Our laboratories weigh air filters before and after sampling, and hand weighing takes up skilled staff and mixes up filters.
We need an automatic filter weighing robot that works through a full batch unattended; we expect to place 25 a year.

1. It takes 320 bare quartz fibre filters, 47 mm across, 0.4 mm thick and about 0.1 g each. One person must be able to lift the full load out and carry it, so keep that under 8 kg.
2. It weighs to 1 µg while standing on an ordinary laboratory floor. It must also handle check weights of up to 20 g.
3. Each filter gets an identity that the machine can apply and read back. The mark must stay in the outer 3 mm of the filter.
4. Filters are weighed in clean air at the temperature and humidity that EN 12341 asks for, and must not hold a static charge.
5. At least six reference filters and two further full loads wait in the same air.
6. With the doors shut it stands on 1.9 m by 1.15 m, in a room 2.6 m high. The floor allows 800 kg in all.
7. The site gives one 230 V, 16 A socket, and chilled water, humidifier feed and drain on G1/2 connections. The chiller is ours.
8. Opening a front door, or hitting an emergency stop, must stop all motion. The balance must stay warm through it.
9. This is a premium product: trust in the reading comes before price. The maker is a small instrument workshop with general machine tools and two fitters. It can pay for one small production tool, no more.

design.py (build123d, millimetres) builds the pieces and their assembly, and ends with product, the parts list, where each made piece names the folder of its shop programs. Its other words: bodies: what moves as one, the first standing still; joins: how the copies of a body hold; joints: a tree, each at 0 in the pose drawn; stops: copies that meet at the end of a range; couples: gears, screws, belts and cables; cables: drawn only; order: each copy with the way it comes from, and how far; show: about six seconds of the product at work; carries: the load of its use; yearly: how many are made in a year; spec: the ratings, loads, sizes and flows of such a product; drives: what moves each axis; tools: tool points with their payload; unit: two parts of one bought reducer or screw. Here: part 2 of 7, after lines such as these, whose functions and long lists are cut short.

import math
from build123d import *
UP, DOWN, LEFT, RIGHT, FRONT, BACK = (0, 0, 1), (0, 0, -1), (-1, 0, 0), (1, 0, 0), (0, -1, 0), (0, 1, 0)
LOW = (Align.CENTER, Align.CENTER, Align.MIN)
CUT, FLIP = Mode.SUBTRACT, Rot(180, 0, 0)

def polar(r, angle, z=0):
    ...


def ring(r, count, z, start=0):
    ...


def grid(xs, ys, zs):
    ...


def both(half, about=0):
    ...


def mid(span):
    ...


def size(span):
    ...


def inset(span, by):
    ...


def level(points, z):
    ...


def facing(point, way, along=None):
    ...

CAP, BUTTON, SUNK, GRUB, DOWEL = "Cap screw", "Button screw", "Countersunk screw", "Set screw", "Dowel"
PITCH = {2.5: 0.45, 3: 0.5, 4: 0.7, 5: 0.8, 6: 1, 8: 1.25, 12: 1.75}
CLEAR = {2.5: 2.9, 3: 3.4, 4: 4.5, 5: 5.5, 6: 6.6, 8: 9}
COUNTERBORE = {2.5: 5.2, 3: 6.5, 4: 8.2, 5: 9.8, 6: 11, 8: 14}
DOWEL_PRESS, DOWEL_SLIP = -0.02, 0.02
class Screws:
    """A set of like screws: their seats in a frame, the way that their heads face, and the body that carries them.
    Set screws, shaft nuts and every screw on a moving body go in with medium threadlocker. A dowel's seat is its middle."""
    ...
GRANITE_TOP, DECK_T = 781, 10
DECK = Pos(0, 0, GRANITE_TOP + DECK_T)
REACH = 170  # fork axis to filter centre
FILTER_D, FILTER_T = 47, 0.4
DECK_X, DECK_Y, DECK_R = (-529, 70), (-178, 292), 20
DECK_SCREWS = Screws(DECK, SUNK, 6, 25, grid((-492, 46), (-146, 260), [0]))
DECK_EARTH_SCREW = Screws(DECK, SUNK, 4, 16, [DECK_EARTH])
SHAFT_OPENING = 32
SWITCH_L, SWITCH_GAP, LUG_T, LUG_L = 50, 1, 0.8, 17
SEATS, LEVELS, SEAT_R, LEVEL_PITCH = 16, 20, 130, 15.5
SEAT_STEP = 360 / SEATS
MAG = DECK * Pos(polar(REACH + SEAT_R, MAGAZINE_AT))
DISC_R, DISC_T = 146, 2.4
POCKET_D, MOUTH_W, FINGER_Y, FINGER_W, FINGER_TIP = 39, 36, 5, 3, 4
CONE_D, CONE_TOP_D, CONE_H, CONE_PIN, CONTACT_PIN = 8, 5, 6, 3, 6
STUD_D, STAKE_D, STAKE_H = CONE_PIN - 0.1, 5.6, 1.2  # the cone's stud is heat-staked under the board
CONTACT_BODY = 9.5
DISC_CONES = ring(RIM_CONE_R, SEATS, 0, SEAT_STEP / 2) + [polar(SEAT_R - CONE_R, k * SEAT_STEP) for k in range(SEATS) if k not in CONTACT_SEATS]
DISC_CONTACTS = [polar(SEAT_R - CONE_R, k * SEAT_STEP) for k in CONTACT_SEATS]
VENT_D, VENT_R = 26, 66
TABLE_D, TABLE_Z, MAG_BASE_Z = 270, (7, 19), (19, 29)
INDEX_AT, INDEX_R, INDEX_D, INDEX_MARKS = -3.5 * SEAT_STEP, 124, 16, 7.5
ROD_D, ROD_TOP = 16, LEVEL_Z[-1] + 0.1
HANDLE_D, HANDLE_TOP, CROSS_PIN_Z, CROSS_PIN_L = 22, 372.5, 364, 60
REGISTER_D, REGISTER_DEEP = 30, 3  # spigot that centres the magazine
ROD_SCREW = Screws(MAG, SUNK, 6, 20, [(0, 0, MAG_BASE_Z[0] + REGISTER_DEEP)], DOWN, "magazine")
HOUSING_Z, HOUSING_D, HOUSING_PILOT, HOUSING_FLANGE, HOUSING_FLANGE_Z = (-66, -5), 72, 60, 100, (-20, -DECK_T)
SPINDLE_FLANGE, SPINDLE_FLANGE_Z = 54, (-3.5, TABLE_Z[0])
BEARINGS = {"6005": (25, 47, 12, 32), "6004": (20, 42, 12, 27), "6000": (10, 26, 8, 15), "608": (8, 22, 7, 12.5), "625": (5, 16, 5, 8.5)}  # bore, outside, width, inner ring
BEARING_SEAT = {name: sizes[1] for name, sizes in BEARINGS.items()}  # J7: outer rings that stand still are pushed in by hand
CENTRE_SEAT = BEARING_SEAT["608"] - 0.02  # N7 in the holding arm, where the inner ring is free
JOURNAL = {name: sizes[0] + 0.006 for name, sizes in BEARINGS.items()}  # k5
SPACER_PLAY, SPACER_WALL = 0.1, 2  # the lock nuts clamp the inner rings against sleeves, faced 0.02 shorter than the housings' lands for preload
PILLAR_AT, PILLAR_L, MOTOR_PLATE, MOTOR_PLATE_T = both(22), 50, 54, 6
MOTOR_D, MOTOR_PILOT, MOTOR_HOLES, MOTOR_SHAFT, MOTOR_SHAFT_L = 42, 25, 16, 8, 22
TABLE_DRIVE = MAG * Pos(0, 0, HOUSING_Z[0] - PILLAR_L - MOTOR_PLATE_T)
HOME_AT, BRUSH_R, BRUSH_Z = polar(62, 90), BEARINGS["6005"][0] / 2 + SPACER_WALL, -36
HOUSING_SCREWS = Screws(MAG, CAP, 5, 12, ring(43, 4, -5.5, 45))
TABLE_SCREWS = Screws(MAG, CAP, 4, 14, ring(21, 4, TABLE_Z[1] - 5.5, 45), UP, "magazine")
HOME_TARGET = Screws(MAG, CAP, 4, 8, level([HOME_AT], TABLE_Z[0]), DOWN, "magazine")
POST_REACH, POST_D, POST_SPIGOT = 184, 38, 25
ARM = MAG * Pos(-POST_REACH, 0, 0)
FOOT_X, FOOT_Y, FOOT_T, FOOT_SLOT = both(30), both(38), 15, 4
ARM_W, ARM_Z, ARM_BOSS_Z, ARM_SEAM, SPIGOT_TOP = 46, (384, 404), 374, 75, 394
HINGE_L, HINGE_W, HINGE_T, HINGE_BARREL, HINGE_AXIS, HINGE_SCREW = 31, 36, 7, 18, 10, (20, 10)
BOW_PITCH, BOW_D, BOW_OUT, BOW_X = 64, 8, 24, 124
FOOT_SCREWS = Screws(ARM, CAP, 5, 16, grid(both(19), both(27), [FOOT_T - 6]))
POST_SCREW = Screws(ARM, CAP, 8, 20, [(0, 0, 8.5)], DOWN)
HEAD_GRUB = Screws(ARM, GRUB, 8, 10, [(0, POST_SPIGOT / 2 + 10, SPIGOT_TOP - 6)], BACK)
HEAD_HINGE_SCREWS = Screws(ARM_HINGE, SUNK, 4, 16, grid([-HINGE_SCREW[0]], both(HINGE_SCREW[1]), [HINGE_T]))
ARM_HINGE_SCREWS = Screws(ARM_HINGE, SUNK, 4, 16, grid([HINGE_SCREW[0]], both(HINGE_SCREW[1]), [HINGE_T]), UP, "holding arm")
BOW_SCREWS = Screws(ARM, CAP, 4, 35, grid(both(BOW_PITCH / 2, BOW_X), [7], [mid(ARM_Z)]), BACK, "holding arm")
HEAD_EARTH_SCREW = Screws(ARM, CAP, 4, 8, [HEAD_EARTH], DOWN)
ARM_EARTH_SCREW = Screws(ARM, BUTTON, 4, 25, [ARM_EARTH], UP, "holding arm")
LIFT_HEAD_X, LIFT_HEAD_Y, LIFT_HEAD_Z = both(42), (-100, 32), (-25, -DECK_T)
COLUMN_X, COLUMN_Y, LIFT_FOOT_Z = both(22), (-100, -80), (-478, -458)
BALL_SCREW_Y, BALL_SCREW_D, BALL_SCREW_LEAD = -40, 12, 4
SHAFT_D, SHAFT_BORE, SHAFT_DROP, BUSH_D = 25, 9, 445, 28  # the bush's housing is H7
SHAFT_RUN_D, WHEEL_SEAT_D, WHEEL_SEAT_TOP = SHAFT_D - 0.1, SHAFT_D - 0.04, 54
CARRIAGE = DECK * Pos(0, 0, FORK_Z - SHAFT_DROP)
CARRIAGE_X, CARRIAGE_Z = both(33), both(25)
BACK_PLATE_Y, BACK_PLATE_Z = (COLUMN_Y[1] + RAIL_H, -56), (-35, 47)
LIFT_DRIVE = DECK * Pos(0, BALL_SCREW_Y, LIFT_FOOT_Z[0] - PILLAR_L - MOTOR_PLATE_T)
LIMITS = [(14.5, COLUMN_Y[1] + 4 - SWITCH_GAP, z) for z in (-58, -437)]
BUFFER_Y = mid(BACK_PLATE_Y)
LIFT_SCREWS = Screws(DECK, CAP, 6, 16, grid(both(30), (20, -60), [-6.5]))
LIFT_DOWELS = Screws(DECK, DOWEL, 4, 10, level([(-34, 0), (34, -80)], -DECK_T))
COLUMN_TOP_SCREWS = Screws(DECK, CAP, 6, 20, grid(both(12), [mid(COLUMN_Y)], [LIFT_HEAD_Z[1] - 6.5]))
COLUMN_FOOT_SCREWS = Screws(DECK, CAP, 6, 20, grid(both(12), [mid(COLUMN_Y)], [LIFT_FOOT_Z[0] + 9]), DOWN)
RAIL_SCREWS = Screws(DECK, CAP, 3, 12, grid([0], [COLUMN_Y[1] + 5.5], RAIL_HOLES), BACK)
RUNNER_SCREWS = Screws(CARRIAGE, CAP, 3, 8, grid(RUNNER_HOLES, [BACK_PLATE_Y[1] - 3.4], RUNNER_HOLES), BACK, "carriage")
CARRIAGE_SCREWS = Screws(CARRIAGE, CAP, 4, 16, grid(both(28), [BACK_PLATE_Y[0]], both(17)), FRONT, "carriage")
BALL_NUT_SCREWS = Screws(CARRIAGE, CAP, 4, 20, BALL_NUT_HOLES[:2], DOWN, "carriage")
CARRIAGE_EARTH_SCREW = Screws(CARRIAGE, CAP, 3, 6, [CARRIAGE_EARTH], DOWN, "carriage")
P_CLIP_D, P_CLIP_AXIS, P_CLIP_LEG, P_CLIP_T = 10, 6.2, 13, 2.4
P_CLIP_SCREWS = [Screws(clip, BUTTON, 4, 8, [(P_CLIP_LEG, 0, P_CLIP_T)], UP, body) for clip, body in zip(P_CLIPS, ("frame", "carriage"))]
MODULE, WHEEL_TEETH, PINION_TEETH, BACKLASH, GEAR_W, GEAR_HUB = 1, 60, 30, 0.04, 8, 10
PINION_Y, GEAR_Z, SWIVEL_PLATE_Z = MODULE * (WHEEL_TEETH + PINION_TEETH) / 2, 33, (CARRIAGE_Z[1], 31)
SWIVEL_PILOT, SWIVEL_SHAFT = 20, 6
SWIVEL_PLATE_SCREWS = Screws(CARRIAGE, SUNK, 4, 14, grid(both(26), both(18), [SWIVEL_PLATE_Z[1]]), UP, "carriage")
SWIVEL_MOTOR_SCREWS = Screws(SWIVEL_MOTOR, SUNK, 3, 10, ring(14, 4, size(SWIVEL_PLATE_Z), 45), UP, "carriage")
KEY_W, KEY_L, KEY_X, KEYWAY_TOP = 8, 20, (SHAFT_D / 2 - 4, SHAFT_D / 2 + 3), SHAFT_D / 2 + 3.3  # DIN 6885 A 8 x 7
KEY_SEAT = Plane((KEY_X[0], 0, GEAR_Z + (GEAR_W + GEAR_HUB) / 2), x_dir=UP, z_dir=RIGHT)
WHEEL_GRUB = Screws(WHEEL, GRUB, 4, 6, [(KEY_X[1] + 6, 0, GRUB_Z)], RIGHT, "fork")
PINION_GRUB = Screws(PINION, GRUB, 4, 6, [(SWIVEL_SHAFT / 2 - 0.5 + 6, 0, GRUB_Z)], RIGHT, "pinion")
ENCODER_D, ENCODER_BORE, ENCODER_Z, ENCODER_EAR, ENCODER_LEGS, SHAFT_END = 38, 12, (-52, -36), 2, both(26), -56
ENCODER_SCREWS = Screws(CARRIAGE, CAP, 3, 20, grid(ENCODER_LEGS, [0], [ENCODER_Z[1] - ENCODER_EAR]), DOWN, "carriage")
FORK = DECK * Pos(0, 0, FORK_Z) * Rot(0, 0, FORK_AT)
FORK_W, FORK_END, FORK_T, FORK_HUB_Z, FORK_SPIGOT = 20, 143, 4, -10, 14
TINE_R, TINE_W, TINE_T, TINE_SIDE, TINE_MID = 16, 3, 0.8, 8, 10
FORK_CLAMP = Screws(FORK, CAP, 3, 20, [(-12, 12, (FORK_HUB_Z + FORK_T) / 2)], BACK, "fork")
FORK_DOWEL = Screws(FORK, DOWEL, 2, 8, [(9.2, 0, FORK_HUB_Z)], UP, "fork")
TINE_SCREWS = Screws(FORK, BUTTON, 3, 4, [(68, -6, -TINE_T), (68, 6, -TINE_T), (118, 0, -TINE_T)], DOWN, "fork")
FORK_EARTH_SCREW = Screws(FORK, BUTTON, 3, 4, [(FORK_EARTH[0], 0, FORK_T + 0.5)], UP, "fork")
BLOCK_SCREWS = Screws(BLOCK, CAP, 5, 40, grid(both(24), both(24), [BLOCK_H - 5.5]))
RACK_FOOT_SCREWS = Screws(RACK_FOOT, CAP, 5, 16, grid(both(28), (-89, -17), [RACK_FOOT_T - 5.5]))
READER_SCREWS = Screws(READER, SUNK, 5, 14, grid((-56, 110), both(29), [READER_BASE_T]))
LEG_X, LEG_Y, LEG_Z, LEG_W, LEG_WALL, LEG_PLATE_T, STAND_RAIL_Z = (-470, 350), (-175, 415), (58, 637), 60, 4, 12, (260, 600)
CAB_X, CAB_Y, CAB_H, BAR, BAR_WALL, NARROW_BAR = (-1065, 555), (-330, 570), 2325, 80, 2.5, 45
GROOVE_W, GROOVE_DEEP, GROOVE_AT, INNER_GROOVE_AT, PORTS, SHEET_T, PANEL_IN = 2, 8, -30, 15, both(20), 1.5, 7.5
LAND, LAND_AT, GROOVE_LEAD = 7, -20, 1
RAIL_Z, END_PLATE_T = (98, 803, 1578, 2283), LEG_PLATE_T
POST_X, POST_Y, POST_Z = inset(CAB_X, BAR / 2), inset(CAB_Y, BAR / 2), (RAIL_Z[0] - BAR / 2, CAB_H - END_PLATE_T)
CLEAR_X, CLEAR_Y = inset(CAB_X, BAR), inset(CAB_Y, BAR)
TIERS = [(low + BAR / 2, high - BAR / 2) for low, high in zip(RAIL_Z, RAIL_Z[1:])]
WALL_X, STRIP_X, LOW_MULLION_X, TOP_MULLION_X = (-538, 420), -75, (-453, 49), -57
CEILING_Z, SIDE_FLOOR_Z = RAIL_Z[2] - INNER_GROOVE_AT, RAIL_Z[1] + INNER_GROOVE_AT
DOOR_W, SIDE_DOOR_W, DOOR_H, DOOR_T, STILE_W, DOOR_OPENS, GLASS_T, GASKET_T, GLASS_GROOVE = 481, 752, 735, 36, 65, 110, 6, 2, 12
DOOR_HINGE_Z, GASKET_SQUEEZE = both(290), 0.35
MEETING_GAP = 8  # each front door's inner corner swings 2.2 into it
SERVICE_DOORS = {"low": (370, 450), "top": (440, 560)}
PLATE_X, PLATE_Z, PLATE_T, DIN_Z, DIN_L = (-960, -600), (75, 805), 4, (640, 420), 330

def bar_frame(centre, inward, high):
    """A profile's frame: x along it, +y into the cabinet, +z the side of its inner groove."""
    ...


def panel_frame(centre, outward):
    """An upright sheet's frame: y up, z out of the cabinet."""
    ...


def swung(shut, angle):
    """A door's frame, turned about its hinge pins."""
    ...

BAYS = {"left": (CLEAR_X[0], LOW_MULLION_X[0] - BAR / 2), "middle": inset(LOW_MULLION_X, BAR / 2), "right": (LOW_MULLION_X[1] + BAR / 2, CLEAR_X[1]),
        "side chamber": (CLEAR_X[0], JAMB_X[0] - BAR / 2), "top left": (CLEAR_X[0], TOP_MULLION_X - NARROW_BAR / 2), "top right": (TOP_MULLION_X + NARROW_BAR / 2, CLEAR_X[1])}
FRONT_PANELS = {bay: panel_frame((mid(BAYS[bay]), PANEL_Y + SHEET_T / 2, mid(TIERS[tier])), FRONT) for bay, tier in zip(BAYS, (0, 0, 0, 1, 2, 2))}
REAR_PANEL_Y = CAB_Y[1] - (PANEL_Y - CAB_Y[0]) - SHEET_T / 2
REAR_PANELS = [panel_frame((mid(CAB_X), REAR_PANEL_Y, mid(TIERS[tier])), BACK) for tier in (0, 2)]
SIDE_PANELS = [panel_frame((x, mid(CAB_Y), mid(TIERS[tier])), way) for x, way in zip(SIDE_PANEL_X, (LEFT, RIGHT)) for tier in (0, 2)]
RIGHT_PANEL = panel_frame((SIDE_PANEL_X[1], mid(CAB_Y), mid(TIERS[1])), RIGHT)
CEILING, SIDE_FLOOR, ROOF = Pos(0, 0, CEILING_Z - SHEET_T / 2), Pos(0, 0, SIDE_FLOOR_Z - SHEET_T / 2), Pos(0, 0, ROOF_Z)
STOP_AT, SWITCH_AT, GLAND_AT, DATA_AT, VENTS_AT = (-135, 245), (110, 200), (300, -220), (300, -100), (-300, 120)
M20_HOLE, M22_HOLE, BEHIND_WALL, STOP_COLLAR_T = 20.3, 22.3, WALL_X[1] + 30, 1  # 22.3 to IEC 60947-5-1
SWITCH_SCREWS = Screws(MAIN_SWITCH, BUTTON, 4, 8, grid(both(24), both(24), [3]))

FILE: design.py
# The service doors have no hinges but lift off after four screws
LEAVES = [FRONT_PANELS["left"] * Pos(0, -65, SHEET_T), FRONT_PANELS["middle"] * Pos(0, -65, SHEET_T), FRONT_PANELS["top right"] * Pos(0, 0, SHEET_T)]
LEAF_NAMES, LEAF_SIZES = ("Service door", "Service door-2", "Top service door"), [SERVICE_DOORS[kind] for kind in ("low", "low", "top")]
LEAF_SCREWS = [Screws(leaf, BUTTON, 4, 6, grid(both(w / 2 - 9), both(h / 2 - 40), [SHEET_T])) for leaf, (w, h) in zip(LEAVES, LEAF_SIZES)]
TRANSOM_Y, TRANSOM_T = (162, 207), 8
TRANSOM_SCREWS = {bay: Screws(FRONT_PANELS[bay], BUTTON, 3, 6, grid(both(size(BAYS[bay]) / 2 - 30), [mid(TRANSOM_Y)], [0]), DOWN) for bay in ("left", "middle")}
LOCKS = [leaf * Pos(*at, SHEET_T) for leaf, at in zip(LEAVES, ((135, 120), (135, 120), (-170, -170)))]
LOCK_SCREWS = [Screws(lock, BUTTON, 3, 6, grid([0], both(45), [-SHEET_T]), DOWN) for lock in LOCKS]
CAM_LOCK_D, CAM_LOCK_FLATS, CAM_LOCK_L, CAM_L = 19, 16, 8, 35
CAM_LOCK_AT = ((138, 20), (138, 20), (-173, -85))
CAM_LOCKS = [leaf * Pos(*at, SHEET_T) * Rot(0, 0, 180 * (at[0] < 0)) for leaf, at in zip(LEAVES, CAM_LOCK_AT)]
# Covers are screwed to frames that stand in the grooves
COVER_FRAMES, COVER_BAYS = (FRONT_PANELS["top left"], FRONT_PANELS["side chamber"], SIDE_PANELS[0]), ((BAYS["top left"], 2), (BAYS["side chamber"], 1), (CLEAR_Y, 0))
COVER_NAMES, PANEL_COVERS = ("Top left", "Narrow", "Side"), [frame * Pos(0, 0, SHEET_T) for frame in COVER_FRAMES]
PANEL_COVER_SCREWS = [Screws(cover, BUTTON, 4, 6, grid(both(size(x) / 2 - 11), (-pitch, 0, pitch), [SHEET_T])) for cover, (x, _), pitch in zip(PANEL_COVERS, COVER_BAYS, (202, 240, 202))]
# A hatch in the top rear panel shows the water pipes, and comes off with them in place
HATCH, HATCH_SIZE, HATCH_LAP = REAR_PANELS[1] * Pos(435, -70, SHEET_T), (440, 340), 20
HATCH_SCREWS = Screws(HATCH, BUTTON, 4, 6, grid(both(HATCH_SIZE[0] / 2 - 9), (-140, 0, 140), [SHEET_T]))
CLINCH_HOLE = 5.4
CLINCHED = dict(zip(("Left panel", "Middle panel", "Top right panel", "Top left frame", "Narrow frame", "Side frame", "Right panel", "Top rear panel"),
                    (*LEAF_SCREWS, *PANEL_COVER_SCREWS, SWITCH_SCREWS, HATCH_SCREWS)))

# The sashes are butt-jointed, not mitred
DOOR_NAMES, DOOR_WIDTHS, DOOR_ANGLES = ("left door", "right door", "side door"), (DOOR_W, DOOR_W, SIDE_DOOR_W), (DOOR_OPENS, DOOR_OPENS, 0)
DOORS_SHUT = [Pos(mid(WALL_X) - DOOR_W - MEETING_GAP / 2, CAB_Y[0], mid(TIERS[1])), Pos(mid(WALL_X) + DOOR_W + MEETING_GAP / 2, CAB_Y[0], mid(TIERS[1])) * Rot(0, 180, 0),
              Pos(CAB_X[0], mid(CAB_Y) + SIDE_DOOR_W / 2, mid(TIERS[1])) * Rot(0, 0, -90)]
DOORS = [swung(shut, angle) for shut, angle in zip(DOORS_SHUT, DOOR_ANGLES)]
DOOR_HINGES = [Pos(-1, -DOOR_T, z) * Rot(90, 0, 0) for z in DOOR_HINGE_Z]
DOOR_RAIL_Z = both((DOOR_H - STILE_W) / 2)
STILES = [[door * bar_frame((x, -DOOR_T / 2, 0), BACK, way) for x, way in zip(inset((0, w), STILE_W / 2), (RIGHT, LEFT))] for door, w in zip(DOORS, DOOR_WIDTHS)]
DOOR_RAILS = [door * bar_frame((w / 2, -DOOR_T / 2, z), BACK, way) for door, w in zip(DOORS, DOOR_WIDTHS) for z, way in zip(DOOR_RAIL_Z, (UP, DOWN))]
JAMB_HINGE_SCREWS = [Screws(shut, SUNK, 4, 50, [(-1 - HINGE_SCREW[0], -DOOR_T - HINGE_T, z + dz) for z in DOOR_HINGE_Z for dz in both(HINGE_SCREW[1])], FRONT) for shut in DOORS_SHUT]
DOOR_HINGE_SCREWS = [Screws(door, SUNK, 4, 14, [(HINGE_SCREW[0] - 1, -DOOR_T - HINGE_T, z + dz) for z in DOOR_HINGE_Z for dz in both(HINGE_SCREW[1])], FRONT, name) for door, name in zip(DOORS, DOOR_NAMES)]
STILE_SCREWS = [[Screws(door, CAP, 6, 30, grid([x], [-DOOR_T / 2], DOOR_RAIL_Z), way, name) for x, way in zip(inset((0, w), STILE_W - GLASS_GROOVE - BAR_WALL), (LEFT, RIGHT))] for door, w, name in zip(DOORS, DOOR_WIDTHS, DOOR_NAMES)]
SIDE_BOW_X = SIDE_DOOR_W - 15
DOOR_BOW_SCREWS = Screws(DOORS[2], CAP, 4, 12, grid([SIDE_BOW_X], [LAND - DOOR_T], both(BOW_PITCH / 2)), BACK, "side door")
# The lever lies level while the doors are open; turned down, its tongue locks the left door to the right one. Its rose is to DIN 18267
LATCH = DOORS[0] * Pos(DOOR_W - 20, -DOOR_T, 0) * Rot(90, 0, 0)
ROSE_T, LEVER_D, LEVER_L, LEVER_OUT, LATCH_SPINDLE, LATCH_SQUARE, TONGUE_L = 8, 16, 120, 44, 10, 7, 45
DOOR_SEAL_W, DOOR_SEAL_Z, MEETING_SEAL_T = 10, (-6, 2), 3  # foam lines each opening, and the shut door squeezes it flush with the frame
TONGUE_Z = (-DOOR_T - MEETING_SEAL_T - 2.5, -DOOR_T - MEETING_SEAL_T + 0.5)
ROSE_SCREWS = Screws(LATCH, SUNK, 5, 14, grid([0], both(21.5), [ROSE_T]), UP, "left door")
TONGUE_SCREW = Screws(LATCH, BUTTON, 5, 10, [(0, 0, TONGUE_Z[0])], DOWN, "latch", washer=True)
# Two magnets, on sill and lintel, hold each door to the frame by screwed strikes, and are set in their slots with the door shut
# They hold a front door with 29 N m against its seal's 10, and the side door with 100 against 42
CATCH_W, CATCH_Z, CATCH_EAR, CATCH_IN, CATCH_BACK, CATCH_SLOT, STRIKE_T = 25, (11, 23), 3, 130, BAR / 2 + LAND_AT, 4, 1.5
CATCH_X = [inset((0, DOOR_W), CATCH_IN), inset((0, DOOR_W), CATCH_IN)[::-1], [SIDE_DOOR_W - CATCH_IN] * 2]  # from each door's hinges
CATCHES = [shut * Pos(x, CATCH_BACK, 0) * Rot(0, turn, 0) * Pos(0, 0, -size(TIERS[1]) / 2) for shut, xs in zip(DOORS_SHUT, CATCH_X) for x, turn in zip(xs, (0, 180))]
STRIKE_Z = both(size(TIERS[1]) / 2 - mid(CATCH_Z))
STRIKES = [door * Pos(x, 0, z) for door, xs in zip(DOORS, CATCH_X) for x, z in zip(xs, STRIKE_Z)]
CATCH_SCREWS = [Screws(catch, BUTTON, 4, 10, grid(both(19), [0], [CATCH_EAR])) for catch in CATCHES]
STRIKE_SCREWS = [Screws(strike, BUTTON, 3, 8, grid(both(19), [STRIKE_T], [0]), BACK, DOOR_NAMES[k // 2]) for k, strike in enumerate(STRIKES)]
# Under the lintel a coded switch on a spacer answers only to the actuator on its own front door, 4 before it
DOOR_SWITCH_Z, DOOR_SWITCH_DEEP, ACTUATOR_T = (-24, -10), 22, 5
DOOR_SWITCHES = [Pos(x, POST_Y[0] + LAND_AT, TIERS[1][1]) for x in both((MEETING_GAP + STILE_W) / 2, mid(WALL_X))]
DOOR_SWITCH_SCREWS = [Screws(switch, BUTTON, 4, 30, grid(both(12), [0], DOOR_SWITCH_Z[:1]), DOWN) for switch in DOOR_SWITCHES]
ACTUATORS = [door * Pos(DOOR_W - STILE_W / 2, 0, z) for door, z in zip(DOORS, STRIKE_Z[::-1])]  # the right door's frame is upside down
ACTUATOR_SCREWS = [Screws(actuator, SUNK, 3, 10, grid(both(6), [ACTUATOR_T], [0]), BACK, name) for actuator, name in zip(ACTUATORS, DOOR_NAMES)]

# Climate units in the top tier, lamp and probe
# The air goes round from the conditioner through the duct and the fan unit into the chamber, and back by the slotted wall and the side chamber
FAN_UNIT, CONDITIONER = CLIMATE_UNITS = Pos(-70, mid(CAB_Y), CEILING_Z + 3), Pos(-690, mid(CAB_Y), CEILING_Z + 3)
CLIMATE_W, CLIMATE_H, CLIMATE_EAR, AIR_OPENINGS = (600, 440), (380, 560), 23, ((520, 560), (300, 560))
EAR_T, SHIM_T = 4, 3  # the units go in with room to spare, and shims are peeled to fill it
CLIMATE_HALF = size(CLEAR_Y) / 2 - SHIM_T - EAR_T
CLIMATE_SCREWS = [[Screws(unit, CAP, 6, 20, grid(both(w / 2 + 20), [y], [CLIMATE_EAR]), way) for y, way in zip(both(CLIMATE_HALF), (BACK, FRONT))] for unit, w in zip(CLIMATE_UNITS, CLIMATE_W)]
SHIMS = [unit * Pos(at) for unit, w in zip(CLIMATE_UNITS, CLIMATE_W) for at in grid(both(w / 2 + 20), both(CLIMATE_HALF + EAR_T + SHIM_T / 2), [CLIMATE_EAR])]
UNIT_GAP, UNIT_GASKET_T, UNIT_GASKET_W = FAN_UNIT.position.Z - CEILING_Z - SHEET_T / 2, 3.2, 25  # screws draw the ceiling up against the units' gaskets
CEILING_SCREWS = [Screws(unit, BUTTON, 4, 8, grid(both((w + UNIT_GASKET_W) / 2), (-d / 2, 0, d / 2), [-UNIT_GAP - SHEET_T]) + grid([0], both((d + UNIT_GASKET_W) / 2), [-UNIT_GAP - SHEET_T]), DOWN)
                  for unit, (w, d) in zip(CLIMATE_UNITS, AIR_OPENINGS)]
CEILING_HOLE = 5  # takes up the scatter of the units' tapped holes
AIR_DUCT_D, AIR_DUCT_AT, AIR_SPIGOT = 250, (-60, 200), 25
AIR_DUCT_X = (CONDITIONER.position.X + CLIMATE_W[1] / 2 + 1, FAN_UNIT.position.X - CLIMATE_W[0] / 2)
# Chilled water in and out, the humidifier's feed and the drip tray's drain; the chiller is a unit of its own
# Rigid pipes, R1/2 to ISO 7, lead out through grommets; each is screwed in from outside by its union, whose G1/2 takes the site's hose
PIPE_D, PIPE_L, PIPE_IN, PIPE_BORE, PIPE_THREAD, PIPE_PITCH, PIPE_HOLE, UNION_L = 21.3, 110, 12, 15, 20.96, 1.814, 28, 32
WATER_PORTS = grid((-120, -40, 40, 120), [CLIMATE_HALF], [100])
WATER_PIPES = [CONDITIONER * facing(port, BACK) * Pos(0, 0, -PIPE_IN) for port in WATER_PORTS]
HOSE_UNIONS = [pipe * Pos(0, 0, PIPE_L - PIPE_IN) for pipe in WATER_PIPES]
PIPE_GROMMETS = [CONDITIONER * facing((x, REAR_PANEL_Y - mid(CAB_Y), z), BACK) for x, _, z in WATER_PORTS]
EARTH_TAG_L, EARTH_TAGS = 8, ([(RIGHT, -320, 110)], [(LEFT, -320, 400), (LEFT, 300, 110), (RIGHT, 320, 400)])  # the units' earth terminals: side, y, z
LAMP, PROBE = CEILING * Pos(-60, -210, 0), CEILING * Pos(320, 300, 0)
WALL_PORT_Z = CEILING_Z - 16
WALL_PORTS = grid((LAMP.position.Y, PROBE.position.Y, LAMP.position.Y - 22), [WALL_PORT_Z], [0])
LAMP_EARS, LAMP_EAR_T = grid(both(250), [25], [0]), 3  # the lamp hangs on two studs, and comes off from inside the chamber
PROBE_SCREWS = Screws(PROBE, BUTTON, 4, 8, grid(both(16), [0], [SHEET_T]))

# Electrics plate in the lower cabinet
ELECTRICS = panel_frame((mid(PLATE_X), CLEAR_Y[1], 0), FRONT)
PLATE_SCREWS = Screws(ELECTRICS, BUTTON, 5, 12, grid(both(150), inset(PLATE_Z, 14), [PLATE_T]))
DIN_RAILS = [ELECTRICS * Pos(0, z, PLATE_T) for z in DIN_Z]
DIN_SCREWS = [Screws(rail, BUTTON, 4, 5, grid(both(DIN_L / 2 - 8), [0], [1])) for rail in DIN_RAILS]
MODULES = {"Circuit breaker": (0, [-132], (36, 85, 70)), "Power supply": (0, [-78], (63, 125, 127)), "Safety relay": (0, [-18], (45, 100, 115)),
           "Controller": (0, [75], (130, 100, 75)), "Contactor": (1, [-150], (18, 85, 65)), "Servo drive": (1, [-120, -75, -30], (40, 120, 100)), "Stepper drive": (1, [15], (25, 100, 90)),
           "Terminal block": (1, [90], (100, 60, 48))}  # rail, places along it, size
SUCTION = ELECTRICS * Pos(0, 210, PLATE_T)
SUCTION_SCREWS = Screws(SUCTION, BUTTON, 4, 8, grid(both(90), both(40), [3]))

# Cable ways. A tray on the plate feeds two along the rear and three across the base, which lie on the bottom rails, clear of the stand.
# Closed trunking climbs the stand, and the room behind the right wall; two more trays lie on the rear lintel. Cables are tied in every 150.
# A tray's frame has x along it and z out of its floor
TRAY_W, TRAY_H, TRAY_T, TRAY_PITCH, RISER_W = 60, 40, 2, 415, 40
TRAY_X, LAND_Y = [-550 + k * TRAY_PITCH for k in range(3)], inset(POST_Y, LAND_AT)
TRAY_ENDS = inset(LAND_Y, -7)
REAR_TRAY_Y, REAR_TRAY_L, TOP_TRAY_L = TRAY_ENDS[1] - TRAY_W / 2, TRAY_PITCH - 90, 240
CROSS_TRAYS = [facing((x, mid(TRAY_ENDS), TIERS[0][0]), UP, BACK) for x in TRAY_X]
CROSS_TRAY_SCREWS = [Screws(tray, BUTTON, 4, 8, grid(both(size(LAND_Y) / 2), [0], [TRAY_T])) for tray in CROSS_TRAYS]
REAR_TRAYS, TOP_TRAYS = [[Pos(x, REAR_TRAY_Y, TIERS[tier][0]) for x in xs] for tier, xs in ((0, both(TRAY_PITCH / 2, TRAY_X[1])), (2, (-230, 170)))]
REAR_TRAY_SCREWS, TOP_TRAY_SCREWS = [[Screws(tray, BUTTON, 4, 8, grid(both(100), [LAND_Y[1] - REAR_TRAY_Y], [TRAY_T])) for tray in trays] for trays in (REAR_TRAYS, TOP_TRAYS)]
PLATE_TRAY, PLATE_TRAY_L, TRAY_FLANGE = Pos(mid(PLATE_X), CLEAR_Y[1] - PLATE_T - TRAY_W / 2, 266), 340, 16
PLATE_TRAY_SCREWS = Screws(PLATE_TRAY, BUTTON, 4, 6, grid(both(140), [TRAY_W / 2 - TRAY_T], [TRAY_H + TRAY_FLANGE / 2]), FRONT)
STAND_RISER_Z, WALL_RISER_Z, RISER_MOUTH = inset(STAND_RAIL_Z, -12), (116, 1450), (138, 200)
STAND_RISERS = [facing((x, y, 0), way, UP) for x, y, way in zip(TRAY_X[1:], inset(LEG_Y, LEG_W / 2), (BACK, FRONT))]
STAND_RISER_SCREWS = [Screws(riser, BUTTON, 4, 8, grid(STAND_RAIL_Z, [0], [TRAY_T])) for riser in STAND_RISERS]
WALL_RISER = facing((BEHIND_WALL, CLEAR_Y[1], 0), FRONT, UP)
WALL_RISER_SCREWS = Screws(WALL_RISER, BUTTON, 4, 8, grid((RAIL_Z[0] + 30, RAIL_Z[1] - 12, 1110, 1430), [0], [TRAY_T]))
# Clips hold what leaves the trays: the mains at breaker and main switch, and the leads of lamp, stop button and door switches
SMALL_CLIP_D, SMALL_CLIP_AXIS = 5, 3.7
BREAKER_CLIPS = [ELECTRICS * Pos(x, z, PLATE_T) for x, z in ((-172, 545), (-150, 510))]
SWITCH_CLIPS = [FRONT_PANELS["right"] * Pos(at) * FLIP for at in grid(both(16, SWITCH_AT[0]), (-190, 40), [0])]
WALL_CLIPS = [facing((WALL_X[1] + SHEET_T / 2, y, 1500), RIGHT, DOWN) for y in (340, 110, -120)]
STOP_CLIPS = [facing((LOW_MULLION_X[0], CLEAR_Y[0], z), BACK, LEFT) for z in (330, 580)]
LINTEL_CLIPS = [facing((x, LAND_Y[0] + P_CLIP_LEG, TIERS[1][1]), DOWN, FRONT) for x in (280, 160)]
BREAKER_CLIP_SCREWS, STOP_CLIP_SCREWS, LINTEL_CLIP_SCREWS = [[Screws(clip, BUTTON, 4, 8, [(P_CLIP_LEG, 0, P_CLIP_T)]) for clip in clips] for clips in (BREAKER_CLIPS, STOP_CLIPS, LINTEL_CLIPS)]


# Protective earth. Each sheet round the electrics, the mains cables and the climate units has a flush clinch stud on a masked spot,
# with a toothed washer, a lug, a lock washer and a nut. Plate, frame and stand have a screw in its place
def stud_seat(sheet, x, y):
    """On the sheet's face at z = 0; its lug points down the sheet."""
    return sheet * Pos(x, y, 0) * Rot(0, 0, 90) * FLIP


STUD_L, TOOTHED_T, LOCK_WASHER_T = 12, 0.5, 0.9
EARTH_STUDS = {
    "Rear panel": stud_seat(REAR_PANELS[0], 230, -160), "Side frame": stud_seat(COVER_FRAMES[2], -358, 100), "Side cover": stud_seat(PANEL_COVERS[2], -220, 100),
    "Left panel": stud_seat(FRONT_PANELS["left"], 215, -190), "Middle panel": stud_seat(FRONT_PANELS["middle"], 190, -190), "Right panel": stud_seat(FRONT_PANELS["right"], -70, -190),
    **{name: stud_seat(leaf, 70, 60) for name, leaf in zip(LEAF_NAMES, LEAVES)},
    **{name: stud_seat(sheet, -300, -190) for name, sheet in zip(("Side panel", "Side panel-2", "Side panel-3"), SIDE_PANELS[1:])},
    "Side floor": stud_seat(SIDE_FLOOR, -960, 440), "Ceiling": CEILING * Pos(340, -200, SHEET_T), "Roof": stud_seat(ROOF, -420, 460),
    "Right wall": facing((WALL_X[1] + SHEET_T / 2, 400, 1520), RIGHT, UP), "Chamber side panel": stud_seat(RIGHT_PANEL, 280, 330),
    "Top left frame": stud_seat(COVER_FRAMES[0], -441, 100), "Top left cover": stud_seat(PANEL_COVERS[0], -300, 100), "Top right panel": stud_seat(FRONT_PANELS["top right"], 230, -190),
    "Top rear panel": stud_seat(REAR_PANELS[1], 180, 100), "Hatch cover": stud_seat(HATCH, -140, 100)}
EARTH_SEATS = {"Plate": ELECTRICS * Pos(150, 530, PLATE_T) * Rot(0, 0, 90), "Frame": ELECTRICS * Pos(190, PLATE_Z[0] + 12, 0) * Rot(0, 0, -90),
               "Stand": facing((-330, LEG_Y[1] + LEG_W / 2, STAND_RAIL_Z[0]), BACK, UP)}
EARTH_SCREWS = {name: Screws(seat, BUTTON, 4, 8, [(0, 0, TOOTHED_T + LUG_T)]) for name, seat in EARTH_SEATS.items()}
EARTH_POINTS = EARTH_STUDS | EARTH_SEATS
LUGS = {name: seat * Pos(0, 0, TOOTHED_T) for name, seat in EARTH_POINTS.items()}
# All clinch studs: sheet, seat, and what the nut grips
STUDS = [*[(name, seat, TOOTHED_T + LUG_T + LOCK_WASHER_T) for name, seat in EARTH_STUDS.items()], *[("Ceiling", LAMP * facing(ear, DOWN), LAMP_EAR_T) for ear in LAMP_EARS],
         *[(name, clip * Pos(P_CLIP_LEG, 0, 0), P_CLIP_T) for name, clips in (("Right panel", SWITCH_CLIPS), ("Right wall", WALL_CLIPS)) for clip in clips]]


# ================================================================ features
def block(x, y, z, r=0, mode=Mode.ADD):
    """A block between two values on each axis, its upright corners rounded by r."""
    with BuildSketch(Plane.XY.offset(z[0])) as plan:
        with Locations((mid(x), mid(y))):
            RectangleRounded(size(x), size(y), r) if r else Rectangle(size(x), size(y))
    extrude(plan.sketch, size(z), mode=mode)


def boss(d, points, way, height, mode=Mode.ADD):
    with Locations(*[facing(point, way) for point in points]):
        Cylinder(d / 2, height, align=LOW, mode=mode)


def hole(d, points, way, depth, lead=0):
    """Holes from the points along way, with a lead-in chamfer."""
    boss(d, points, way, depth, CUT)
    if lead:
        with Locations(*[facing(point, way) for point in points]):
            Cone(d / 2 + lead, d / 2, lead, align=LOW, mode=CUT)


def passage(*sets, frame=None, room=30):
    """Clearance holes for screws, with room for their heads."""
    for s in sets:
        places = s.seen_from(frame)
        with Locations(*[place * Pos(0, 0, -s.length) for place in places]):
            Cylinder(CLEAR[s.d] / 2, s.length, align=LOW, mode=CUT)
        if s.kind == SUNK:
            with Locations(*[place * Pos(0, 0, -0.62 * s.d) for place in places]):
                Cone(s.d / 2, 1.12 * s.d, 0.62 * s.d, align=LOW, mode=CUT)
        elif s.kind == CAP and room:
            with Locations(*[place * Pos(0, 0, -s.raised) for place in places]):
                Cylinder(COUNTERBORE[s.d] / 2, room, align=LOW, mode=CUT)


def tapped(*sets, frame=None, more=0):
    """Threads for screws, two pitches past their tips, or more to break through."""
    for s in sets:
        depth = s.length + 2 * PITCH[s.d] + more
        with Locations(*[place * Pos(0, 0, -depth) for place in s.seen_from(frame)]):
            Cylinder(s.d / 2, depth + 3 * (s.kind == GRUB), align=LOW, mode=CUT)


def reamed(s, fit, frame=None):
    """Holes for dowels, a millimetre deeper than they reach."""
    with Locations(*[place * Pos(0, 0, -1) for place in s.seen_from(frame)]):
        Cylinder((s.d + fit) / 2, s.length + 2, align=LOW, mode=CUT)


def slotted(s, travel, top, angle=0):
    """Counterbored slots for the screws of a foot that is set with a gauge."""
    seats = [place.position for place in s.seen_from(None)]
    for width, z in ((CLEAR[s.d], 0), (COUNTERBORE[s.d], seats[0].Z)):
        with BuildSketch(Plane.XY.offset(z)) as slots:
            with Locations(*[(p.X, p.Y) for p in seats]):
                SlotCenterToCenter(travel, width, angle)
        extrude(slots.sketch, top - z, mode=CUT)


def spin(profile):
    """Revolves (r, z) corners about z."""
    with BuildSketch(Plane.XZ) as section:
        Polygon(*profile, align=None)
    revolve(section.sketch, Axis.Z)


def hexagon(flats, z):
    with BuildSketch(Plane.XY.offset(z[0])) as plan:
        RegularPolygon(flats / 2, 6, major_radius=False)
    extrude(plan.sketch, size(z))


def tube_profile(bore, outside, z, edge=0.4):
    a, b = bore / 2, outside / 2
    return [(a + edge, z[0]), (b - edge, z[0]), (b, z[0] + edge), (b, z[1] - edge), (b - edge, z[1]), (a + edge, z[1]), (a, z[1] - edge), (a, z[0] + edge)]


def stud(d, length, z=0):
    """The corners of a threaded stud under a shoulder at z, with its relief and chamfer."""
    p = PITCH[d]
    root = d / 2 - 0.7 * p
    return [(0, z - length), (root, z - length), (d / 2, z - length + 0.7 * p), (d / 2, z - 2 * p), (root, z - 2 * p), (root, z)]


# ================================================================ deck and magazine
def make_deck():
    with BuildPart() as deck:
        block(DECK_X, DECK_Y, (-DECK_T, 0), DECK_R)
        hole(SHAFT_OPENING, [(0, 0, 0)], DOWN, DECK_T, 0.5)
        with Locations(DECK.inverse() * MAG):
            hole(HOUSING_PILOT, [(0, 0, -DECK_T)], UP, DECK_T, 0.5)
            hole(8, [HOME_AT], DOWN, DECK_T)
        passage(DECK_SCREWS, DECK_EARTH_SCREW, LIFT_SCREWS, HOUSING_SCREWS, frame=DECK)
        tapped(FOOT_SCREWS, BLOCK_SCREWS, RACK_FOOT_SCREWS, READER_SCREWS, frame=DECK, more=DECK_T)
        reamed(LIFT_DOWELS, DOWEL_SLIP)
    return deck.part


def seat_pocket():
    """The opening under a filter, its mouth toward +x: three slots for the tines between two fingers."""
    with BuildSketch() as pocket:
        Circle(POCKET_D / 2)
        with Locations((20, 0)):
            Rectangle(40, MOUTH_W)
        with Locations(*[(FINGER_TIP - 15, y) for y in both(FINGER_Y)]):
            SlotOverall(30, FINGER_W, mode=CUT)
        fillet([v for v in pocket.vertices() if v.X < -15 and abs(v.Y) > 1], 1)
    return pocket.sketch


def make_magazine_disc():
    pocket = seat_pocket()
    with BuildPart() as disc:
        with BuildSketch():
            Circle(DISC_R)
            Circle(ROD_D / 2 + 0.3, mode=CUT)
            with PolarLocations(SEAT_R, SEATS):
                add(pocket, mode=CUT)
            with PolarLocations(VENT_R, 4, SEAT_STEP):
                Circle(VENT_D / 2, mode=CUT)
            with Locations(*DISC_CONES):
                Circle(CONE_PIN / 2, mode=CUT)
            with Locations(*DISC_CONTACTS):
                Circle(CONTACT_PIN / 2 + 0.05, mode=CUT)
        extrude(amount=DISC_T)
    return disc.part


def make_locating_cone(staked=True):
    r, head, under = STUD_D / 2, STAKE_D / 2, -DISC_T - STAKE_H
    tail = -DISC_T - STAKE_H * (STAKE_D / STUD_D) ** 2
    end = [(0, under), (head, under), (head, -DISC_T), (r, -DISC_T)] if staked else [(0, tail), (r - 0.05, tail), (r, -DISC_T)]
    with BuildPart() as cone:
        spin([*end, (r, 0), (CONE_D / 2, 0), (CONE_D / 2 - 0.05, 0.6), (CONE_TOP_D / 2, CONE_H), (1.3, CONE_H), (1.2, 2), (0, 2)])
    return cone.part


def make_contact():
    """Its socket takes the point of the contact below, and its shank stands on that one's shoulder."""
    foot = CONTACT_BODY - LEVEL_PITCH
    with BuildPart() as contact:
        spin([(2.25, foot), (CONTACT_PIN / 2, foot), (CONTACT_PIN / 2, 0), (CONE_D / 2, 0), (CONE_D / 2, 4), (3.1, CONTACT_BODY),
              (2.2, CONTACT_BODY), (2.2, CONTACT_BODY + 1), (0.6, 18), (0, 18), (0, 4.5), (2.25, 3.2)])
    return contact.part


def make_filter():
    with BuildPart() as paper:
        Cylinder(FILTER_D / 2, FILTER_T, align=LOW)
    return paper.part


def rim_marks(z):
    boss(5, [polar(TABLE_D / 2, a, z[0]) for a in both(INDEX_MARKS, INDEX_AT)], UP, size(z), CUT)


def make_magazine_base():
    with BuildPart() as base:
        boss(TABLE_D, [(0, 0, MAG_BASE_Z[0])], UP, size(MAG_BASE_Z))
        rim_marks(MAG_BASE_Z)
        with BuildSketch(Plane.XY.offset(MAG_BASE_Z[0])):
            with PolarLocations(INDEX_R + 10, 1, INDEX_AT):
                SlotCenterToCenter(20, INDEX_D + 0.1)
        extrude(amount=size(MAG_BASE_Z), mode=CUT)
        hole(REGISTER_D + 0.1, [(0, 0, MAG_BASE_Z[0])], UP, REGISTER_DEEP, 0.8)
        hole(CONTACT_PIN + 0.05, level(DISC_CONTACTS, MAG_BASE_Z[1]), DOWN, size(MAG_BASE_Z), 0.3)
        passage(ROD_SCREW)
    return base.part


def make_magazine_rod():
    r, low = ROD_D / 2, MAG_BASE_Z[1]
    with BuildPart() as rod:
        spin([(0, low), (r - 0.5, low), (r, low + 0.5), (r, ROD_TOP - 1), (r - 1, ROD_TOP), (0, ROD_TOP)])
        tapped(ROD_SCREW)
        hole(8, [(0, 0, ROD_TOP)], DOWN, 15)
    return rod.part


def make_magazine_handle():
    r = HANDLE_D / 2
    with BuildPart() as handle:
        spin([*stud(8, 12, ROD_TOP), (9, ROD_TOP), (9, ROD_TOP + 10), (r, ROD_TOP + 10), (r, HANDLE_TOP - 0.5), (r - 0.5, HANDLE_TOP),
              (5.4, HANDLE_TOP), (1.9, HANDLE_TOP + 6), (0, HANDLE_TOP + 6)])
        hole(5.97, [(0, -r, CROSS_PIN_Z)], BACK, HANDLE_D)
    return handle.part


def make_turntable():
    with BuildPart() as table:
        boss(TABLE_D, [(0, 0, TABLE_Z[0])], UP, size(TABLE_Z))
        rim_marks(TABLE_Z)
        hole(REGISTER_D, [(0, 0, TABLE_Z[0])], UP, size(TABLE_Z), 0.5)
        hole(5, [polar(INDEX_R, INDEX_AT, TABLE_Z[1])], DOWN, size(TABLE_Z))
        passage(TABLE_SCREWS)
        tapped(HOME_TARGET, more=6)
    return table.part


def make_index_cone():
    with BuildPart() as cone:
        spin([*stud(5, 9), (INDEX_D / 2, 0), (INDEX_D / 2, 2.5), (4, 10), (0, 10)])
    return cone.part


def make_table_spindle():
    journal, end, top = BEARINGS["6005"][0] / 2, HOUSING_Z[0], TABLE_Z[1] + REGISTER_DEEP - 0.5
    stub, spigot, flange = MOTOR_SHAFT / 2, REGISTER_D / 2 - 0.01, SPINDLE_FLANGE / 2
    with BuildPart() as spindle:
        spin([(0, end - 30), (stub - 0.5, end - 30), (stub, end - 29.5), (stub, end - 11), (journal - 1, end - 11), (journal, end - 10),
              (journal, end - 1), (journal - 1.1, end - 1), (journal - 1.1, end + 2), (JOURNAL["6005"] / 2, end + 2), (JOURNAL["6005"] / 2, HOUSING_Z[1]), (15.5, HOUSING_Z[1]),
              (15.5, SPINDLE_FLANGE_Z[0]), (flange, SPINDLE_FLANGE_Z[0]), (flange, SPINDLE_FLANGE_Z[1]), (spigot, SPINDLE_FLANGE_Z[1]),
              (spigot, top - 1), (spigot - 1, top), (0, top)])
        tapped(TABLE_SCREWS, more=6)
    return spindle.part


def make_table_housing():
    (low, high), seat, width = HOUSING_Z, BEARING_SEAT["6005"], BEARINGS["6005"][2]
    r, pilot, waist = seat / 2, HOUSING_PILOT / 2 - 0.02, 21
    with BuildPart() as housing:
        spin([(r + 0.5, low), (HOUSING_D / 2 - 0.5, low), (HOUSING_D / 2, low + 0.5), (HOUSING_D / 2, HOUSING_FLANGE_Z[0]), (HOUSING_FLANGE / 2, HOUSING_FLANGE_Z[0]),
              (HOUSING_FLANGE / 2, HOUSING_FLANGE_Z[1]), (pilot, HOUSING_FLANGE_Z[1]), (pilot, high - 0.5), (pilot - 0.5, high), (r + 0.5, high), (r, high - 0.5),
              (r, high - width), (waist, high - width), (waist, low + width), (r, low + width), (r, low + 0.5)])
        tapped(HOUSING_SCREWS, more=6)
        hole(4, grid(PILLAR_AT, PILLAR_AT, [low]), UP, 10)
        hole(6, [(HOUSING_D / 2, 0, BRUSH_Z)], LEFT, HOUSING_D / 2)
    return housing.part


def bearing_spacer(name, housing):
    bore, _, width, _ = BEARINGS[name]
    with BuildPart() as spacer:
        spin(tube_profile(bore + SPACER_PLAY, bore + 2 * SPACER_WALL, (0, size(housing) - 2 * width), 0.3))
    return spacer.part


def make_spindle_spacer():
    return bearing_spacer("6005", HOUSING_Z)


def make_shaft_spacer():
    return bearing_spacer("6004", CARRIAGE_Z)


def make_screw_spacer():
    return bearing_spacer("6000", LIFT_FOOT_Z)

MOTOR_SCREWS = [Screws(drive, CAP, 4, 12, ring(MOTOR_HOLES, 4, MOTOR_PLATE_T)) for drive in (TABLE_DRIVE, LIFT_DRIVE)]
MOTOR_PLATE_SCREWS = [Screws(drive, CAP, 4, 12, grid(PILLAR_AT, PILLAR_AT, [0]), DOWN) for drive in (TABLE_DRIVE, LIFT_DRIVE)]


def make_motor_plate():
    with BuildPart() as plate:
        block(both(MOTOR_PLATE / 2), both(MOTOR_PLATE / 2), (0, MOTOR_PLATE_T), 5)
        hole(MOTOR_PILOT + 0.05, [(0, 0, 0)], UP, MOTOR_PLATE_T, 0.3)
        passage(MOTOR_SCREWS[0], MOTOR_PLATE_SCREWS[0])
    return plate.part


# ================================================================ holding arm
def make_post_foot():
    with BuildPart() as foot:
        block(FOOT_X, FOOT_Y, (0, FOOT_T), 7)
        slotted(FOOT_SCREWS, FOOT_SLOT, FOOT_T)
        passage(POST_SCREW)
    return foot.part


def make_arm_post():
    r, spigot = POST_D / 2, POST_SPIGOT / 2 - 0.02
    with BuildPart() as post:
        spin([(0, FOOT_T), (r - 0.5, FOOT_T), (r, FOOT_T + 0.5), (r, ARM_BOSS_Z), (spigot, ARM_BOSS_Z), (spigot, SPIGOT_TOP - 1), (spigot - 1, SPIGOT_TOP), (0, SPIGOT_TOP)])
        tapped(POST_SCREW)
    return post.part


def arm_body(round_x, flat_x):
    """A bar with one round end, which is thicker downward."""
    block(sorted((round_x, flat_x)), both(ARM_W / 2), ARM_Z)
    boss(ARM_W, [(round_x, 0, ARM_BOSS_Z)], UP, ARM_Z[1] - ARM_BOSS_Z)


def make_post_head():
    with BuildPart() as head:
        arm_body(0, ARM_SEAM)
        hole(POST_SPIGOT, [(0, 0, ARM_BOSS_Z)], UP, SPIGOT_TOP + 1 - ARM_BOSS_Z, 0.5)
        tapped(HEAD_GRUB, HEAD_HINGE_SCREWS, HEAD_EARTH_SCREW, frame=ARM)
    return head.part


def make_holding_arm():
    with BuildPart() as arm:
        arm_body(POST_REACH, ARM_SEAM)
        hole(CENTRE_SEAT, [(POST_REACH, 0, ARM_BOSS_Z)], UP, 1 + BEARINGS["608"][2], 0.5)
        hole(17, [(POST_REACH, 0, ARM_BOSS_Z)], UP, 11)
        tapped(ARM_HINGE_SCREWS, frame=ARM)
        passage(BOW_SCREWS, ARM_EARTH_SCREW)
    return arm.part


# ================================================================ lift, swivel and fork
def make_lift_head():
    with BuildPart() as head:
        block(LIFT_HEAD_X, LIFT_HEAD_Y, LIFT_HEAD_Z, 6)
        hole(BUSH_D, [(0, 0, LIFT_HEAD_Z[0])], UP, size(LIFT_HEAD_Z), 0.5)
        hole(BEARING_SEAT["608"], [(0, BALL_SCREW_Y, LIFT_HEAD_Z[0])], UP, BEARINGS["608"][2] + 0.5, 0.5)
        hole(17, [(0, BALL_SCREW_Y, LIFT_HEAD_Z[0])], UP, size(LIFT_HEAD_Z))
        hole(4, [(0, BUFFER_Y, LIFT_HEAD_Z[0])], UP, size(LIFT_HEAD_Z))
        tapped(LIFT_SCREWS, more=6)
        reamed(LIFT_DOWELS, DOWEL_PRESS)
        passage(COLUMN_TOP_SCREWS)
    return head.part


def make_lift_column():
    with BuildPart() as column:
        block(COLUMN_X, COLUMN_Y, (LIFT_FOOT_Z[1], LIFT_HEAD_Z[0]))
        tapped(RAIL_SCREWS, COLUMN_TOP_SCREWS, COLUMN_FOOT_SCREWS, P_CLIP_SCREWS[0], frame=DECK)
        hole(8, LIMITS, FRONT, 30)
    return column.part


def make_lift_foot():
    seat, width = BEARING_SEAT["6000"], BEARINGS["6000"][2]
    with BuildPart() as foot:
        block(both(MOTOR_PLATE / 2), (COLUMN_Y[0], BALL_SCREW_Y + MOTOR_PLATE / 2), LIFT_FOOT_Z, 5)
        hole(ENCODER_D + 4, [(0, 0, LIFT_FOOT_Z[0])], UP, size(LIFT_FOOT_Z))
        for z, way in zip(LIFT_FOOT_Z, (UP, DOWN)):
            hole(seat, [(0, BALL_SCREW_Y, z)], way, width, 0.5)
        hole(21.5, [(0, BALL_SCREW_Y, LIFT_FOOT_Z[0])], UP, size(LIFT_FOOT_Z))
        hole(4, grid(PILLAR_AT, both(PILLAR_AT[1], BALL_SCREW_Y), [LIFT_FOOT_Z[0]]), UP, 10)
        hole(4, [(0, BUFFER_Y, LIFT_FOOT_Z[1])], DOWN, 10)
        passage(COLUMN_FOOT_SCREWS)
    return foot.part


def make_carriage_back():
    with BuildPart() as plate:
        block(CARRIAGE_X, BACK_PLATE_Y, BACK_PLATE_Z)
        passage(RUNNER_SCREWS, CARRIAGE_SCREWS)
    return plate.part


def make_carriage_block():
    seat, width = BEARING_SEAT["6004"], BEARINGS["6004"][2]
    with BuildPart() as body:
        block(CARRIAGE_X, (BACK_PLATE_Y[1], 27), CARRIAGE_Z, 2)
        for z, way in zip(CARRIAGE_Z, (UP, DOWN)):
            hole(seat, [(0, 0, z)], way, width, 0.5)
        hole(37, [(0, 0, CARRIAGE_Z[0])], UP, size(CARRIAGE_Z))
        hole(24.05, [(0, BALL_SCREW_Y, CARRIAGE_Z[0])], UP, 31, 0.4)
        hole(15, [(0, BALL_SCREW_Y, CARRIAGE_Z[0])], UP, size(CARRIAGE_Z))
        tapped(CARRIAGE_SCREWS, BALL_NUT_SCREWS, ENCODER_SCREWS, SWIVEL_PLATE_SCREWS, CARRIAGE_EARTH_SCREW, P_CLIP_SCREWS[1], frame=CARRIAGE)
    return body.part


def make_swivel_plate():
    with BuildPart() as plate:
        block(CARRIAGE_X, (-26, PINION_Y + 20), SWIVEL_PLATE_Z, 5)
        hole(37, [(0, 0, SWIVEL_PLATE_Z[0])], UP, size(SWIVEL_PLATE_Z))
        hole(SWIVEL_PILOT + 0.05, [(0, PINION_Y, SWIVEL_PLATE_Z[0])], UP, size(SWIVEL_PLATE_Z), 0.3)
        passage(SWIVEL_PLATE_SCREWS, SWIVEL_MOTOR_SCREWS, frame=CARRIAGE)
    return plate.part


def gear(teeth, hub, bore, grub):
    """An involute spur gear of 20 degrees with a tooth on +x, a hub and a set screw."""
    pitch = MODULE * teeth / 2
    base, root, tip = pitch * math.cos(math.radians(20)), pitch - 1.25 * MODULE, pitch + MODULE
    roll = lambda r: math.tan(a := math.acos(min(base / r, 1))) - a
    half = lambda r: math.degrees((math.pi * MODULE / 2 - BACKLASH) / (2 * pitch) + roll(pitch) - roll(r))
    with BuildSketch() as tooth:
        with BuildLine():
            flanks = [[polar(r, side * half(r))[:2] for r in (max(root, base), pitch, tip)] for side in (-1, 1)]
            feet = [polar(root - 0.5, side * half(root))[:2] for side in (-1, 1)]
            for flank in flanks:
                ThreePointArc(*flank)
            RadiusArc(flanks[1][2], flanks[0][2], tip)
            Polyline(flanks[0][0], *feet, flanks[1][0])
        make_face()
    with BuildSketch() as face:
        Circle(root)
        with PolarLocations(0, teeth):
            add(tooth.sketch)
    extrude(face.sketch, GEAR_W)
    boss(hub, [(0, 0, GEAR_W)], UP, GEAR_HUB)
    for z, way in ((0, UP), (GEAR_W + GEAR_HUB, DOWN)):
        hole(bore, [(0, 0, z)], way, GEAR_W + GEAR_HUB, 0.4)
    tapped(grub, more=1)


def make_swivel_wheel():
    with BuildPart() as wheel:
        gear(WHEEL_TEETH, 44, SHAFT_D, WHEEL_GRUB)
        block((0, KEYWAY_TOP), both(KEY_W / 2), (0, GEAR_W + GEAR_HUB), mode=CUT)
    return wheel.part


def make_swivel_pinion():
    with BuildPart() as pinion:
        gear(PINION_TEETH, 18, SWIVEL_SHAFT, PINION_GRUB)
    return pinion.part


def make_fork_shaft():
    """In the carriage's frame; hollow for the fork's earth wire. Under the bearings it is M20 x 1, and ends in the encoder."""
    bore, journal, stub, spigot = SHAFT_BORE / 2, BEARINGS["6004"][0] / 2, ENCODER_BORE / 2 - 0.01, FORK_SPIGOT / 2 - 0.01
    low, high, neck, top = *CARRIAGE_Z, SHAFT_DROP + FORK_HUB_Z, SHAFT_DROP + FORK_T
    seat, r = WHEEL_SEAT_D / 2, SHAFT_RUN_D / 2
    with BuildPart() as shaft:
        spin([(bore, SHAFT_END), (stub - 0.4, SHAFT_END), (stub, SHAFT_END + 0.4), (stub, low - 9), (journal - 0.7, low - 9), (journal, low - 8.3), (journal, low - 0.5),
              (journal - 0.7, low - 0.5), (journal - 0.7, low + 1.5), (JOURNAL["6004"] / 2, low + 1.5), (JOURNAL["6004"] / 2, high), (seat, high), (seat, WHEEL_SEAT_TOP),
              (r, WHEEL_SEAT_TOP), (r, neck - 1), (r - 1, neck), (spigot, neck), (spigot, top - 0.5), (spigot - 0.5, top), (bore, top)])
        with BuildSketch(KEY_SEAT):
            SlotOverall(KEY_L, KEY_W)
        extrude(amount=size(KEY_X), mode=CUT)
        reamed(FORK_DOWEL, DOWEL_PRESS, CARRIAGE)
    return shaft.part


def make_fork_arm():
    with BuildPart() as arm:
        with BuildSketch(Plane.XY.offset(FORK_HUB_Z)) as plan:
            Polygon((-17, -12), (12, -12), (24, -FORK_W / 2), (FORK_END, -FORK_W / 2), (FORK_END, FORK_W / 2), (24, FORK_W / 2), (12, 12), (-17, 12), align=None)
            fillet(plan.vertices().group_by(Axis.X)[-1] + plan.vertices().group_by(Axis.X)[0], 2)
        extrude(amount=FORK_T - FORK_HUB_Z)
        block((14, FORK_END), both(FORK_W), (FORK_HUB_Z, 0), mode=CUT)
        hole(FORK_SPIGOT, [(0, 0, FORK_HUB_Z)], UP, FORK_T - FORK_HUB_Z, 0.4)
        block((-18, 0), both(1.25), (FORK_HUB_Z, FORK_T), mode=CUT)  # the clamp's slit
        hole(CLEAR[3], [FORK_CLAMP.seen_from(FORK)[0].position], FRONT, 12)
        tapped(FORK_CLAMP, TINE_SCREWS, FORK_EARTH_SCREW, more=4)
        reamed(FORK_DOWEL, DOWEL_SLIP)
    return arm.part


def make_fork_tines():
    with BuildPart() as tines:
        with BuildSketch(Plane.XY.offset(-TINE_T)):
            with Locations((REACH, 0)):
                Circle(TINE_R)
                Circle(TINE_R - TINE_W, mode=CUT)
                Rectangle(2 * TINE_R, 3 * TINE_R, align=(Align.MIN, Align.CENTER), mode=CUT)
            with Locations(*[(REACH + (TINE_SIDE - TINE_W / 2) / 2, y) for y in both(TINE_R - TINE_W / 2)]):
                SlotCenterToCenter(TINE_SIDE - TINE_W / 2, TINE_W)
            with Locations((REACH + TINE_MID - 13, 0)):
                SlotOverall(26, TINE_W)
            Polygon((61, -FORK_W / 2), (FORK_END, -FORK_W / 2), (REACH - 14, -5), (REACH - 14, 5), (FORK_END, FORK_W / 2), (61, FORK_W / 2), align=None)
        extrude(amount=TINE_T)
        passage(TINE_SCREWS)
    return tines.part
